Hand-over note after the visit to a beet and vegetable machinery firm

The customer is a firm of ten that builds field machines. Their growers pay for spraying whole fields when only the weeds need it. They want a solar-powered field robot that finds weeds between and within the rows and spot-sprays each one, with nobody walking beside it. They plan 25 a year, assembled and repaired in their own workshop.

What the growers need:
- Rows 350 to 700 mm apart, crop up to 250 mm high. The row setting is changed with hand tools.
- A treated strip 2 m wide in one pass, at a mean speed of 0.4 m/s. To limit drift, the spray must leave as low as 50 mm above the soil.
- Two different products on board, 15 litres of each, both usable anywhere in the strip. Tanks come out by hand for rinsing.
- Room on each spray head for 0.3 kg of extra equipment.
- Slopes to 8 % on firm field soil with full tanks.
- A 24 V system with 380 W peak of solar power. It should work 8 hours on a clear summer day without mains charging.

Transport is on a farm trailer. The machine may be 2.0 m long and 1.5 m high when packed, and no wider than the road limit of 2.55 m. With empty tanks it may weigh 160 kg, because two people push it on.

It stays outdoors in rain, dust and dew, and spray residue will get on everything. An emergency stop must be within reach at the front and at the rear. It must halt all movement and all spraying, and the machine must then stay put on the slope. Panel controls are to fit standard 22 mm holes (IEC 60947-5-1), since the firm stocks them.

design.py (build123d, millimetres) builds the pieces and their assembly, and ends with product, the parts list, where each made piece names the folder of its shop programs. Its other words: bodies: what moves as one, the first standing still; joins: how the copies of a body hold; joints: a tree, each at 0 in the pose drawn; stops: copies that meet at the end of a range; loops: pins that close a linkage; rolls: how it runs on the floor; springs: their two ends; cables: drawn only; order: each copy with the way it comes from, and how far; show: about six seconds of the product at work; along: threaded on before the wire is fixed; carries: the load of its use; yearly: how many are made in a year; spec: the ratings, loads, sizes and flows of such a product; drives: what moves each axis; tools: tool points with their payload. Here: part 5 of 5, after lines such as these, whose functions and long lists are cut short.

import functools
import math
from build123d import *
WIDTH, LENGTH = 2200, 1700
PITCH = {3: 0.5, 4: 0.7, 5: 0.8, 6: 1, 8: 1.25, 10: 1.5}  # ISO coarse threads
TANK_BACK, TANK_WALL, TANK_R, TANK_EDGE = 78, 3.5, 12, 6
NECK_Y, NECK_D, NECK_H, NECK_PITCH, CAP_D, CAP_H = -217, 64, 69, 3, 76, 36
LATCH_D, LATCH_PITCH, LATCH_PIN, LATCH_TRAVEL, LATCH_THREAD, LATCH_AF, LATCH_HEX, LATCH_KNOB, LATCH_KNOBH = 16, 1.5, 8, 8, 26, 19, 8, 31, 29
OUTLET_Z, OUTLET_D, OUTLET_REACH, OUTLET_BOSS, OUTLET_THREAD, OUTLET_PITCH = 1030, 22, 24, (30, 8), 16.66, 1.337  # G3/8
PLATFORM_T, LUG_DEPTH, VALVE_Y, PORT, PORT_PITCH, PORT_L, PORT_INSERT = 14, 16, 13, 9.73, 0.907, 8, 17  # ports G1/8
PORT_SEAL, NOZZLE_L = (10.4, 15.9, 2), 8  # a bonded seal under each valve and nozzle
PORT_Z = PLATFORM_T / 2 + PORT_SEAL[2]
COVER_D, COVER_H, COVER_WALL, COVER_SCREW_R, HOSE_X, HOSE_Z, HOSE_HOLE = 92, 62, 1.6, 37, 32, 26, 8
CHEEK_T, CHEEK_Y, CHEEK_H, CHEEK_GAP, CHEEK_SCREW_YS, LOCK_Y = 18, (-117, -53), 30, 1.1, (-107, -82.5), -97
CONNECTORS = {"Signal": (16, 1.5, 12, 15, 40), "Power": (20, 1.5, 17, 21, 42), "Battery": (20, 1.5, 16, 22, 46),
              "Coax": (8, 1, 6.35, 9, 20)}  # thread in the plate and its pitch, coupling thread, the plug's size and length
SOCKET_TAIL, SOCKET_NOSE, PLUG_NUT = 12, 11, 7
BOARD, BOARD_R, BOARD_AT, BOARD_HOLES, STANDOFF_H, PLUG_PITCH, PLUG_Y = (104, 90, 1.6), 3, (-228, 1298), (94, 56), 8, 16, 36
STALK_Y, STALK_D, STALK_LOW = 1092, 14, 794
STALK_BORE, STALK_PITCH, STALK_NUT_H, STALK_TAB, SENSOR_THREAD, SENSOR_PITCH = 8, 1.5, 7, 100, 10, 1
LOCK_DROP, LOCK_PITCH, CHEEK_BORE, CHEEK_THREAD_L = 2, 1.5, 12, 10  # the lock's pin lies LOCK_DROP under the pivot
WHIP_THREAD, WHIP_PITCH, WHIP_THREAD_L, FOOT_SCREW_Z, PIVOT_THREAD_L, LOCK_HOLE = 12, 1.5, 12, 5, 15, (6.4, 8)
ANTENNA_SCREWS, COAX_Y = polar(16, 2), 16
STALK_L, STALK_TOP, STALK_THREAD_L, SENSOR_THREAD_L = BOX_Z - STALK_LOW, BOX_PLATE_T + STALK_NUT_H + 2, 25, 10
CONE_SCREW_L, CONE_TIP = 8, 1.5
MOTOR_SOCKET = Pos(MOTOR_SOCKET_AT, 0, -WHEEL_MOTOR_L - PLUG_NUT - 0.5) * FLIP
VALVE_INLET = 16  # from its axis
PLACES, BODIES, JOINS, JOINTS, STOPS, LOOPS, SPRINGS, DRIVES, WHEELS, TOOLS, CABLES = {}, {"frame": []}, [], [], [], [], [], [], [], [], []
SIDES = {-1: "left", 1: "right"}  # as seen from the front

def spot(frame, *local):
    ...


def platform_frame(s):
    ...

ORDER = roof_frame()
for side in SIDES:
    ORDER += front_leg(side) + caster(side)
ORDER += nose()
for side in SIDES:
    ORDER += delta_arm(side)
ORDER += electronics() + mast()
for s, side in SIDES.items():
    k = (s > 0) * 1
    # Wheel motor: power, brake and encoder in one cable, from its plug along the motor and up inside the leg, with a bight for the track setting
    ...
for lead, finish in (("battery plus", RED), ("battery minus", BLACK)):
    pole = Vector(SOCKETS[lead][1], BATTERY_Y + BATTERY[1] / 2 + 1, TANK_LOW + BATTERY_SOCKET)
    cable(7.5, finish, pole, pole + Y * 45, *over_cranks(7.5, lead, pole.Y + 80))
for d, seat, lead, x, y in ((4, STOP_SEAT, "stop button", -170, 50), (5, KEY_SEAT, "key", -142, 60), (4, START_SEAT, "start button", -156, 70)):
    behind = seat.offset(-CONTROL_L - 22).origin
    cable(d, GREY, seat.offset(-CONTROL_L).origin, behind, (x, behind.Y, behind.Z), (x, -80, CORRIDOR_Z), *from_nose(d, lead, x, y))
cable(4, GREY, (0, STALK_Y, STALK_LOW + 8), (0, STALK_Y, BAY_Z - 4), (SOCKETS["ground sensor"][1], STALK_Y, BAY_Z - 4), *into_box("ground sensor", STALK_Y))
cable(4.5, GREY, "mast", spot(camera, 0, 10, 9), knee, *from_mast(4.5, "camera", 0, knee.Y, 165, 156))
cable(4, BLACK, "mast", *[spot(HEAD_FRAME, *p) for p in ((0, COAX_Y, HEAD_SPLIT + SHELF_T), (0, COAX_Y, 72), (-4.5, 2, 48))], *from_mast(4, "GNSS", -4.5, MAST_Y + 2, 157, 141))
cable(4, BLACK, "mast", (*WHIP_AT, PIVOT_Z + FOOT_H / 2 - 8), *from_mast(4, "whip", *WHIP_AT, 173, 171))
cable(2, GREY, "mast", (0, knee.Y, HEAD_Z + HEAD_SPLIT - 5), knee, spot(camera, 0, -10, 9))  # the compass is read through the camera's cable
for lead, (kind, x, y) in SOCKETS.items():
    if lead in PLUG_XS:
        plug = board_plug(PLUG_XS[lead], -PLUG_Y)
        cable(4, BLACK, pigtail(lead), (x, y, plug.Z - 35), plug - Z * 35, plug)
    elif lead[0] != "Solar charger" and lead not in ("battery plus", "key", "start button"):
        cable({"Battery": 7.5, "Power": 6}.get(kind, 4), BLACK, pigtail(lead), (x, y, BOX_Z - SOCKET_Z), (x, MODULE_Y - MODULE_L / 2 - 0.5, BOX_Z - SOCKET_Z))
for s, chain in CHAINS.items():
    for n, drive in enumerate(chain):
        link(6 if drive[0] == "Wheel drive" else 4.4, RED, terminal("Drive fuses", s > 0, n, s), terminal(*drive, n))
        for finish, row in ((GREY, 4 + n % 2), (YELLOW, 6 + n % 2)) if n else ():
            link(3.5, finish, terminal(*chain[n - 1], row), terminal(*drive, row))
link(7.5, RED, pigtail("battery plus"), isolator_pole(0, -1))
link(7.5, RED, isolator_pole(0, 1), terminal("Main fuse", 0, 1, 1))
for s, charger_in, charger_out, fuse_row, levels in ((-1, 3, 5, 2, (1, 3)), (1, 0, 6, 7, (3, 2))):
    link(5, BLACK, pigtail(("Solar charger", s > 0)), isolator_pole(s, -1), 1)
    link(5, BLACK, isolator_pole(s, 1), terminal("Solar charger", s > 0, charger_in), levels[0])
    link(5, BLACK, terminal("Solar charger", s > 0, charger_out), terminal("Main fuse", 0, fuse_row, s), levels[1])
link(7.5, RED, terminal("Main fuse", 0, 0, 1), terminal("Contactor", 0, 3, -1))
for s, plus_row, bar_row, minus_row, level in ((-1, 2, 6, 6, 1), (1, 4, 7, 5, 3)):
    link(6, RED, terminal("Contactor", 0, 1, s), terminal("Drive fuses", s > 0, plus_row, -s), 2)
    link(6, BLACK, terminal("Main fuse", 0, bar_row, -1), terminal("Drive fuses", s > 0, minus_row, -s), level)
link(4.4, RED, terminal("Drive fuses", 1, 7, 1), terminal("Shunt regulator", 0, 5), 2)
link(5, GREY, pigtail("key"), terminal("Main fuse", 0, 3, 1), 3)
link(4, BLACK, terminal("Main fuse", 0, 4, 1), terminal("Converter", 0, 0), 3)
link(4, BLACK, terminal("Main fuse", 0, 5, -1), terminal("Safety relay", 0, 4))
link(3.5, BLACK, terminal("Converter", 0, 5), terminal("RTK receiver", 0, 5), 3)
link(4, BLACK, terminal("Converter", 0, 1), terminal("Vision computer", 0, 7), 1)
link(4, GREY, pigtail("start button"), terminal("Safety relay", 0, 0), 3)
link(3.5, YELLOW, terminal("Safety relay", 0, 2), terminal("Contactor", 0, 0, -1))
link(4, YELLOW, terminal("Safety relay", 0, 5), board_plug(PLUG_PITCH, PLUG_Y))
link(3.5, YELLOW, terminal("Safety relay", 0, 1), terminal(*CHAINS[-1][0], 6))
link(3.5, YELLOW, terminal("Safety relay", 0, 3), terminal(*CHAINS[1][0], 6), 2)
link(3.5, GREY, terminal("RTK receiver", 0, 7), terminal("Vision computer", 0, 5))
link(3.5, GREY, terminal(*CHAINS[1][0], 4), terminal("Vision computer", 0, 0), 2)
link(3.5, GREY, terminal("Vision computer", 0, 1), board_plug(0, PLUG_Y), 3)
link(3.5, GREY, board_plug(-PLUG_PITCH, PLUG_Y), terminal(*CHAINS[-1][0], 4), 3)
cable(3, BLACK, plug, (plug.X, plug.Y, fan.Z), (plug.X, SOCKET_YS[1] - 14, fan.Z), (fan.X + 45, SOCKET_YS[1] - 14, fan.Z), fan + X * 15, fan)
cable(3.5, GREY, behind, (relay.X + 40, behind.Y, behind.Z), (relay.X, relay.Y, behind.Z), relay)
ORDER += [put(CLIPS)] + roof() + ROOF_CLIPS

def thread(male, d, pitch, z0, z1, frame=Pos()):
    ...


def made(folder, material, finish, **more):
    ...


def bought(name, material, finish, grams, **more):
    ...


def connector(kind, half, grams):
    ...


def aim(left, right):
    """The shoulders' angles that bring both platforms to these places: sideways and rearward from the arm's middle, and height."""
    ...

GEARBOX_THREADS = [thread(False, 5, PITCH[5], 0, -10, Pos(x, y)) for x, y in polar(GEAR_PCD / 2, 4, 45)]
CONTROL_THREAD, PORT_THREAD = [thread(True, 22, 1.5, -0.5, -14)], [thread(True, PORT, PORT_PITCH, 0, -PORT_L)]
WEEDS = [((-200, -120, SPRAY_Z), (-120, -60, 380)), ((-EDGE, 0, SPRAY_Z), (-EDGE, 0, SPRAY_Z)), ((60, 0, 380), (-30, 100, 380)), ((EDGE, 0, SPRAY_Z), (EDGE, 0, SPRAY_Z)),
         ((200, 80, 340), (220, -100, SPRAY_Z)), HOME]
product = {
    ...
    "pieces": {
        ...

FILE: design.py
        "Mast foot": made("mast_foot", "aluminium 6061-T6", "black paint"),
        "Mast strut": made("mast_strut", "aluminium 6061-T6", "black paint"),
        "Mast sleeve": made("mast_sleeve", "aluminium 6061-T6", "black paint"),
        "Mast node": made("mast_node", "aluminium 6061-T6", "black paint"),
        "Mast tube": made("mast_tube", "aluminium 6063-T6", "black anodised"),
        "Mast peg": made("mast_peg", "acetal (POM)", "black plastic"),
        "Head cup": made("head_cup", "ASA", "#2f8a5c plastic"),
        "Head dome": made("head_dome", "ASA", "#2f8a5c plastic"),
        "Antenna shelf": made("antenna_shelf", "aluminium 5052-H32", "aluminium"),
        "Box plate": made("box_plate", "aluminium 6061-T6", "aluminium"),
        "Box cover": made("box_cover", "aluminium 5052-H32", "black paint"),
        "Box gasket": made("box_gasket", "foam", "dark grey foam"),
        "Box damper": made("box_damper", "rubber EPDM", "black rubber"),
        "Controller board": made("controller_board", "FR4", "green"),
        "Sensor stalk": made("sensor_stalk", "aluminium 7075-T6", "black anodised", threads=[thread(True, STALK_D, STALK_PITCH, STALK_TOP, STALK_TOP - STALK_THREAD_L)]),
        "Hub washer": made("hub_washer", "stainless steel 303", "stainless steel"),
        "Rivet nut": bought("blind rivet nut M6, flat head, sheet 0.5-3, steel", "zinc steel", "zinc steel", 4.3, threads=[thread(False, 6, 1, -7.5, -14)]),
        "Large washer M6": bought("large washer ISO7093 M6 x 18", "stainless steel", "stainless steel", 2.8),
        "Thick washer M6": bought("thick washer DIN7349 M6, 17 x 3", "stainless steel", "stainless steel", 4.6),
        "Wedge washer": bought("wedge lock washer pair DIN25201 M8", "zinc steel", "zinc steel", 1.5),
        "Wedge washer M10": bought("wedge lock washer pair DIN25201 M10", "zinc steel", "zinc steel", 2.3),
        "Washer M20": {"bought": "ISO7089 M20", "finish": "stainless steel"},
        "Dowel": {"bought": "ISO2338 4x12", "finish": "stainless steel"},
        "Hook pin": bought("grooved pin ISO8740 2 x 8, stainless", "stainless steel", "stainless steel", 0.2),
        "Port seal": bought("bonded seal G 1/8, stainless with FKM lip", "stainless steel", "stainless steel", 1.5),
        "Outlet seal": bought("bonded seal G 3/8, stainless with FKM lip", "stainless steel", "stainless steel", 2.8),
        "Rail plug": bought("ribbed tube end plug for tube 70 x 30 x 3", "LDPE", "black plastic", 10),
        "Wing plug": bought("rubber grommet, blind, for a 30 mm hole", "rubber EPDM", "black rubber", 4),
        "Stalk nut": bought("thin nut ISO8675 M14x1.5", "stainless steel", "stainless steel", 12, threads=[thread(False, STALK_D, STALK_PITCH, 0, STALK_NUT_H)]),
        "Gasket spacer": bought("round spacer 4.3 x 8 x 2, aluminium", "aluminium", "aluminium", 0.2),
        "Damper spacer": bought("round spacer 6.2 x 8 x 11, stainless", "stainless steel", "stainless steel", 1.8),
        "Port insert": bought("knurled press-in threaded insert G1/8, 17 x 14, faced, stainless", "stainless steel", "stainless steel", 17, threads=[thread(False, PORT, PORT_PITCH, 0, PLATFORM_T)]),
        "Cable clip 4.5": bought("self-adhesive cable clip for cables to 4.5 mm", "PA6", "black plastic", 1),
        "Cable clip 7": bought("self-adhesive cable clip for cables to 7 mm", "PA6", "black plastic", 1),
        "Cable clip 10": bought("self-adhesive cable clip for cables to 10 mm", "PA6", "black plastic", 1),
        "Crank tie": bought("cable tie 3.6 x 140, UV-stable", "PA6", "black plastic", 0.5),
        "Pin tie": bought("cable tie 3.6 x 140, UV-stable", "PA6", "black plastic", 0.4),
        "Rod tie": bought("cable tie 3.6 x 140, UV-stable", "PA6", "black plastic", 0.3),
        "Standoff": bought("hexagon standoff M3 x 8, male 6, brass", "brass", "brass", 1.8, threads=[thread(True, 3, 0.5, 0, -6), thread(False, 3, 0.5, STANDOFF_H, STANDOFF_H - 6)]),
        "Shaft seal": bought("rotary shaft seal 38 x 50 x 7, type AS, nbr", "rubber", "black rubber", 14),
        "Hub key": bought("parallel key DIN6885 A 8 x 7 x 28, steel C45", "steel C45", "bright steel", 11.5),
        "Pivot bush": bought("flanged plain bush 10 x 12 x 15, flange 18, plastic", "PA6", "dark grey plastic", 1),
        "Pivot screw": bought("shoulder screw 10 x 20, M8, ISO 7379, stainless", "stainless steel", "blackened steel", 27, threads=[thread(True, 8, 1.25, -2.8, -13)]),
        "Mast lock body": bought("index plunger M12x1.5, pin 6, hardened, travel 6, with rest position", "stainless steel", "blackened steel", 16, threads=[thread(True, CHEEK_BORE, LOCK_PITCH, -1, -CHEEK_T)]),
        "Mast lock plunger": bought("index plunger M12x1.5, pin 6, hardened, travel 6, with rest position", "stainless steel", "black", 16),
        "Tank latch body": bought("index plunger M16x1.5, pin 8, travel 8, with rest position", "zinc steel", "zinc steel", 35, threads=[thread(True, LATCH_D, LATCH_PITCH, -1, -LATCH_THREAD)]),
        "Tank latch plunger": bought("index plunger M16x1.5, pin 8, travel 8, with rest position", "steel pin, blackened, with a pa6 knob", "black", 35),
        "Mast rest": bought("rubber foot 20 x 16, with a screw hole", "rubber EPDM", "black rubber", 5),
        "Signal socket": connector("Signal", "panel socket", 14),
        "Signal plug": connector("Signal", "straight plug", 12),
        "Power socket": connector("Power", "panel socket", 26),
        "Power plug": connector("Power", "straight plug", 34),
        "Battery socket": connector("Battery", "panel socket", 28),
        "Battery plug": connector("Battery", "straight plug", 36),
        "Coax socket": connector("Coax", "panel socket", 4),
        "Coax plug": connector("Coax", "straight plug", 4),
        "Motor plug": connector("Power", "angled plug", 30),
        "Loom bush": bought("push-in cable bush for a 24 hole", "PA6", "black plastic", 0.7),
        "Coax bush": bought("push-in cable bush for a 14 hole", "PA6", "black plastic", 0.3),
        "Grommet": bought("split rubber grommet 25 x 7 x 3", "rubber EPDM", "black rubber", 3.5),
        "Hose grommet": bought("rubber grommet 8 x 4 x 3", "rubber EPDM", "black rubber", 0.4),
        "Stop button body": bought("sealed mushroom stop switch IP67 for a 22 hole, latching, with two break contacts", "PA6", "black plastic", 42, threads=CONTROL_THREAD),
        "Stop button head": bought("sealed mushroom stop switch IP67 for a 22 hole, latching, with two break contacts", "PA6", "red plastic", 14),
        "Key switch body": bought("sealed ignition switch with key, 15 A, IP67, for a 22 hole, off and on", "PA6", "black plastic", 32, threads=CONTROL_THREAD),
        "Key switch barrel": bought("sealed ignition switch with key, 15 A, IP67, for a 22 hole, off and on", "zinc", "dark grey paint", 9),
        "Start button body": bought("push button 22 mm, flush, momentary, 1 NO", "PA6", "black plastic", 28, threads=CONTROL_THREAD),
        "Start button cap": bought("push button 22 mm, flush, momentary, 1 NO", "PA6", "dark grey plastic", 2),
        "Control nut": bought("ring nut M22x1.5 for a panel control", "PA6", "grey plastic", 3, threads=[thread(False, 22, 1.5, 0, 6)]),
        "Solar laminate": bought("glassless solar panel 26 V 190 W, 48 cells, 1330 x 990, with junction box", "silicon cells in ETFE", "#1b2747 plastic", 3200),
        "Filler neck": bought("spin-weld filler neck, thread 64 x 3, HDPE", "HDPE", "black plastic", 55, threads=[thread(True, NECK_D, NECK_PITCH, NECK_H, NECK_H - 36)]),
        "Tank cap": bought("vented canister cap 64 x 3, with seal", "PP", "black plastic", 45, threads=[thread(False, NECK_D, NECK_PITCH, 0, -28)]),
        "Outlet boss": bought("spin-weld boss G3/8, HDPE", "HDPE", "black plastic", 4, threads=[thread(False, OUTLET_THREAD, OUTLET_PITCH, OUTLET_BOSS[1], -TANK_WALL)]),
        "Tank outlet": bought("screw-in tank outlet G3/8, with strainer and self-closing coupling for 6 mm hose", "PP", "grey plastic", 6, threads=[thread(True, OUTLET_THREAD, OUTLET_PITCH, 0, -10)]),
        "Battery": bought("LiFePO4 battery 25.6 V 24 Ah, 72 A, 120 A for 10 s, with protection board, thermistor and fuse", "ABS", "dark grey plastic", 6500),
        "Pump": bought("diaphragm pump 24 V 10 W, with 2 bar regulator and twin outlet", "PP", "dark grey plastic", 420),
        "Wheel motor case": bought("brushless planetary gear motor 62 mm, 24 V 160 W, 100:1, IP65, with splined shaft, spring brake with release screw, Hall sensors, encoder and rear socket", "steel", "dark grey paint", 2500,
                                   threads=GEARBOX_THREADS + [thread(True, CONNECTORS["Power"][2], 1, 0, -PLUG_NUT, MOTOR_SOCKET)]),
        "Wheel motor shaft": bought("brushless planetary gear motor 62 mm, 24 V 160 W, 100:1, IP65, with splined shaft, spring brake with release screw, Hall sensors, encoder and rear socket", "steel", "steel", 100),
        "Arm motor case": bought("brushless planetary servo gear motor 60 mm, 24 V 80 W, 25:1, IP65, with brake and absolute encoder", "aluminium", "dark grey paint", 1300, threads=GEARBOX_THREADS),
        "Arm motor shaft": bought("brushless planetary servo gear motor 60 mm, 24 V 80 W, 25:1, IP65, with brake and absolute encoder", "steel", "steel", 90),
        "Drive tyre": bought("pneumatic wheel 4.00-10, 450 x 115, tractor tread, 4 x 100 rim", "rubber", "black rubber", 3400),
        "Drive rim": bought("pneumatic wheel 4.00-10, 450 x 115, tractor tread, 4 x 100 rim", "mild steel S235", "#1f6b2a paint", 2700),
        "Caster tyre": bought("pneumatic wheel 3.50-8, 360 x 90, bore 17, 150 kg", "rubber", "dark grey rubber", 1600),
        "Caster rim": bought("pneumatic wheel 3.50-8, 360 x 90, bore 17, 150 kg", "PP", "#1f6b2a plastic", 500),
        "Caster bearings": bought("pneumatic wheel 3.50-8, 360 x 90, bore 17, 150 kg", "bearing steel", "steel", 170),
        "Rod tube": bought("carbon fibre tube, roll wrapped, 10 x 8, cut to 690", "carbon fibre", "black", 31),
        "Spray valve": bought("solenoid valve 2/2, 24 V 2 W, G1/8, FKM seals, 4 mm push-in", "stainless steel", "dark grey plastic", 40, threads=PORT_THREAD),
        "Nozzle": bought("spray nozzle G1/8, ceramic orifice, with check valve", "acetal (POM)", "black plastic", 3, threads=PORT_THREAD),
        "Camera": bought("colour megapixel camera 5 V 2 W, with sealed lens", "aluminium", "black", 40),
        "GNSS antenna": bought("active GNSS antenna, 50 mm", "ASA", "light grey plastic", 70, threads=[thread(False, 3, 0.5, 0, 6, Pos(x, y)) for x, y in ANTENNA_SCREWS]),
        "Compass": bought("compass and inertial sensor module 5 V", "ABS", "black plastic", 3),
        "Whip antenna": bought("whip antenna for WiFi and mobile network, M12 stud", "TPU", "black plastic", 24, threads=[thread(True, WHIP_THREAD, WHIP_PITCH, 0, -8)]),
        "Ground sensor": bought("ultrasonic distance sensor 24 V, IP67", "PBT-GF30", "black plastic", 25, threads=[thread(True, SENSOR_THREAD, SENSOR_PITCH, 0, -8)]),
        "Wheel drive": bought("CAN servo drive 24 V 8 A, 16 A peak, with safe torque off and separately fed brake output", "aluminium", "#30508c paint", 190),
        "Arm drive": bought("CAN servo drive 24 V 4 A, 12 A peak, with safe torque off and separately fed brake output", "aluminium", "#30508c paint", 160),
        "Solar charger": bought("buck-boost MPPT solar charger, 15 to 50 V in, 24 V 10 A out", "PC", "#2a6fb0 plastic", 380),
        "Safety relay": bought("two-channel safety relay 24 V, with monitored reset, feedback loop and four 6 A contacts", "PC", "yellow plastic", 190),
        "Contactor": bought("DC contactor 24 V 125 A, with mirror contact and precharge", "PC", "dark grey plastic", 400),
        "Main fuse": bought("fuse block 70 A, with minus bar, three permanent and three switched fused branches", "PC", "black plastic", 170),
        "Converter": bought("DC converter 24 V to 12 V 5 A", "aluminium", "aluminium", 220),
        "RTK receiver": bought("RTK GNSS receiver 12 V 2 W", "aluminium", "grey paint", 160),
        "Vision computer": bought("fanless computer 12 V 35 W, with WiFi and mobile modem", "aluminium", "black anodised", 1200),
        "Drive fuses": bought("fuse block 60 A, with minus bar and five fused branches", "PC", "black plastic", 120),
        "Shunt regulator": bought("shunt regulator 30 V, 300 W peak, with its resistor", "aluminium", "aluminium", 160),
        "Isolator body": bought("DC isolator switch, 3 poles, 48 V 125 A, IP66, for a padlock", "PA6", "black plastic", 290),
        "Isolator knob": bought("DC isolator switch, 3 poles, 48 V 125 A, IP66, for a padlock", "PA6", "red plastic", 25),
        "Filter fan": bought("filter fan 80 mm, 24 V 3 W, 35 m3/h through its mat, IP54", "ABS", "black plastic", 150),
        "Exit filter": bought("exit filter 80 mm, with mat, IP54", "ABS", "black plastic", 60),
        "Screw M5x16": {"bought": "ISO4762 M5x16", "finish": "stainless steel"},
        "Screw M5x20": {"bought": "ISO4762 M5x20", "finish": "stainless steel"},
        "Screw M5x25": {"bought": "ISO4762 M5x25", "finish": "stainless steel"},
        "Screw M6x16": {"bought": "ISO4762 M6x16", "finish": "stainless steel"},
        "Screw M6x20": {"bought": "ISO4762 M6x20", "finish": "stainless steel"},
        "Screw M6x25": {"bought": "ISO4762 M6x25", "finish": "stainless steel"},
        "Screw M6x65": {"bought": "ISO4762 M6x65", "finish": "stainless steel"},
        "Screw M8x80": {"bought": "ISO4762 M8x80", "finish": "stainless steel"},
        "Screw M8x90": {"bought": "ISO4762 M8x90", "finish": "stainless steel"},
        "Screw M8x120": {"bought": "ISO4762 M8x120", "finish": "stainless steel"},
        "Button screw M3x6": {"bought": "ISO7380 M3x6", "finish": "stainless steel"},
        "Button screw M4x6": {"bought": "ISO7380 M4x6", "finish": "stainless steel"},
        "Button screw M4x8": {"bought": "ISO7380 M4x8", "finish": "stainless steel"},
        "Button screw M4x10": {"bought": "ISO7380 M4x10", "finish": "stainless steel"},
        "Button screw M4x25": {"bought": "ISO7380 M4x25", "finish": "stainless steel"},
        "Button screw M5x12": {"bought": "ISO7380 M5x12", "finish": "stainless steel"},
        "Button screw M6x20": {"bought": "ISO7380 M6x20", "finish": "stainless steel"},
        "Button screw M6x30": {"bought": "ISO7380 M6x30", "finish": "stainless steel"},
        "Button screw M8x40": {"bought": "ISO7380 M8x40", "finish": "stainless steel"},
        "Tapping screw 2.9x9.5": {"bought": "TAPPING 2.9x9.5", "finish": "stainless steel"},
        "Tapping screw 2.9x19": {"bought": "TAPPING 2.9x19", "finish": "stainless steel"},
        "Tapping screw 2.9x25": {"bought": "TAPPING 2.9x25", "finish": "stainless steel"},
        "Tapping screw 4.2x9.5": {"bought": "TAPPING 4.2x9.5", "finish": "stainless steel"},
        "Tapping screw 4.2x13": {"bought": "TAPPING 4.2x13", "finish": "stainless steel"},
        "Countersunk screw M5x16": {"bought": "ISO10642 M5x16", "finish": "stainless steel"},
        "Bolt M10x16": {"bought": "ISO4017 M10x16", "finish": "stainless steel"},
        "Bolt M10x25": {"bought": "ISO4017 M10x25", "finish": "stainless steel"},
        "Cone screw M6x8": bought("set screw with cone point ISO4027 M6x8, stainless", "stainless steel", "stainless steel", 1, threads=[thread(True, 6, PITCH[6], 0, 2.3 - CONE_SCREW_L)]),
        "Set screw M6x35": {"bought": "ISO4026 M6x35", "finish": "stainless steel"},
        "Nut M8": {"bought": "ISO7040 M8", "finish": "stainless steel"},
        "Nut M20": {"bought": "ISO10511 M20x1.5", "finish": "stainless steel"},
        "Bearing inner ring": bought("deep groove ball bearing 6006-2RS, 30 x 55 x 13", "bearing steel", "steel", 40),
        "Bearing outer ring": bought("deep groove ball bearing 6006-2RS, 30 x 55 x 13", "bearing steel", "steel", 76),
        "O-ring": {"bought": "ORING 69x2"},
        "Cap O-ring": {"bought": "ORING 40x2"},
    },

    "bodies": BODIES,
    "joins": JOINS,
    "joints": JOINTS,
    "stops": STOPS,
    "loops": LOOPS,
    "springs": SPRINGS,
    "drives": DRIVES,
    "tools": TOOLS,
    "rolls": {"along": [0, -1, 0], "wheels": WHEELS},
    # Supply rails. Everything at once takes 47 A rated and 111 A peak.
    #   24 V bus, 70 A fuse: from the battery (25.6 V, 72 A, 120 A for 10 s, with a fuse of its own), by two cores of 16 mm2.
    #   Each solar field (26 V, 7.3 A, 2 x 1.5 mm2) feeds a buck-boost charger, which gives 28.8 V and 6.4 A to a 10 A branch.
    #   The isolator on the box breaks the battery and both solar fields, and takes a padlock.
    #   24 V drive bus, 40 A rated, 104 A peak: from the contactor (125 A, precharged), by 10 mm2 to a fuse block on each side. From there each drive has
    #     its own pair: 2.5 mm2 on 15 A to a wheel drive, 1 mm2 on 10 A to an arm drive. A shunt regulator takes what the motors feed back above 30 V.
    #   24 V key rail, 7 A on a 10 A branch: through the key switch to the converter, the safety relay and the controller board. Key off, only the chargers work.
    #   24 V safe rails: from the key rail through the relay's four contacts, to the two torque-off inputs of every drive, the contactor's coil
    #     and the eight brakes (2.8 A), and the pumps and valves (1.2 A, 4.4 A while both pumps start).
    #   12 V, 5 A: from the converter to the vision computer (3 A) and the RTK receiver (0.2 A).
    #   5 V, 0.5 A: from the computer to camera and compass. 3.3 V, and 12 V for the gates: on the controller board.
    # Loads and inputs
    #   2 wheel motors (8 A, 16 A peak) with brake and encoder: one wheel drive each, by a 7 mm hybrid cable down the leg.
    #   6 arm motors (4 A, 12 A peak) with brake and encoder: one arm drive each, by a 6 mm hybrid cable.
    #   2 pumps (0.4 A, 2 A at start) and 4 valves (0.1 A): low-side switches on the controller board, by 4 mm cables, one of them down each arm.
    #   2 stop buttons: both channels of the safety relay. A stop takes the torque off, lets the brakes close whatever the drive bus holds, and opens the contactor.
    #   Start button: the relay's monitored reset, in series with the contactor's mirror contact. The board reads its safe rail and tells the computer.
    #   Ground sensor and fan (0.13 A): the controller board.
    #   Camera, compass and whip antenna: the computer, by cables through the mast's foot. GNSS antenna: the RTK receiver, by coax down the mast.
    #   CAN bus: right drives, computer, controller board, left drives.
    # A cable of several cores is drawn as one line; inside the box and at the small units, its plug is left out
    "cables": CABLES,
    "order": ORDER,
    "show": [{"move": {"roll": 400 * (k + 1), **aim(*targets)}, "seconds": 1} for k, targets in enumerate(WEEDS)],
    "carries": [{"on": [f"Tank-{k}"], "newtons": 150} for k in (1, 2)],  # 15 litres each
    "spec": {"size": [WIDTH, LENGTH, None], "grams": 130000, "volts": 24, "watts": 380,  # the roof's peak power
             "flows": [{"of": "water", "bar": 2, "bore": 0.8, "in": list(spot(platform_frame(s), VALVE_INLET - 1, k * VALVE_Y, HOSE_Z)),
                        "out": list(spot(platform_frame(s), 0, k * VALVE_Y, 1 - PORT_Z - NOZZLE_L))} for s in SIDES for k in SIDES]},
}
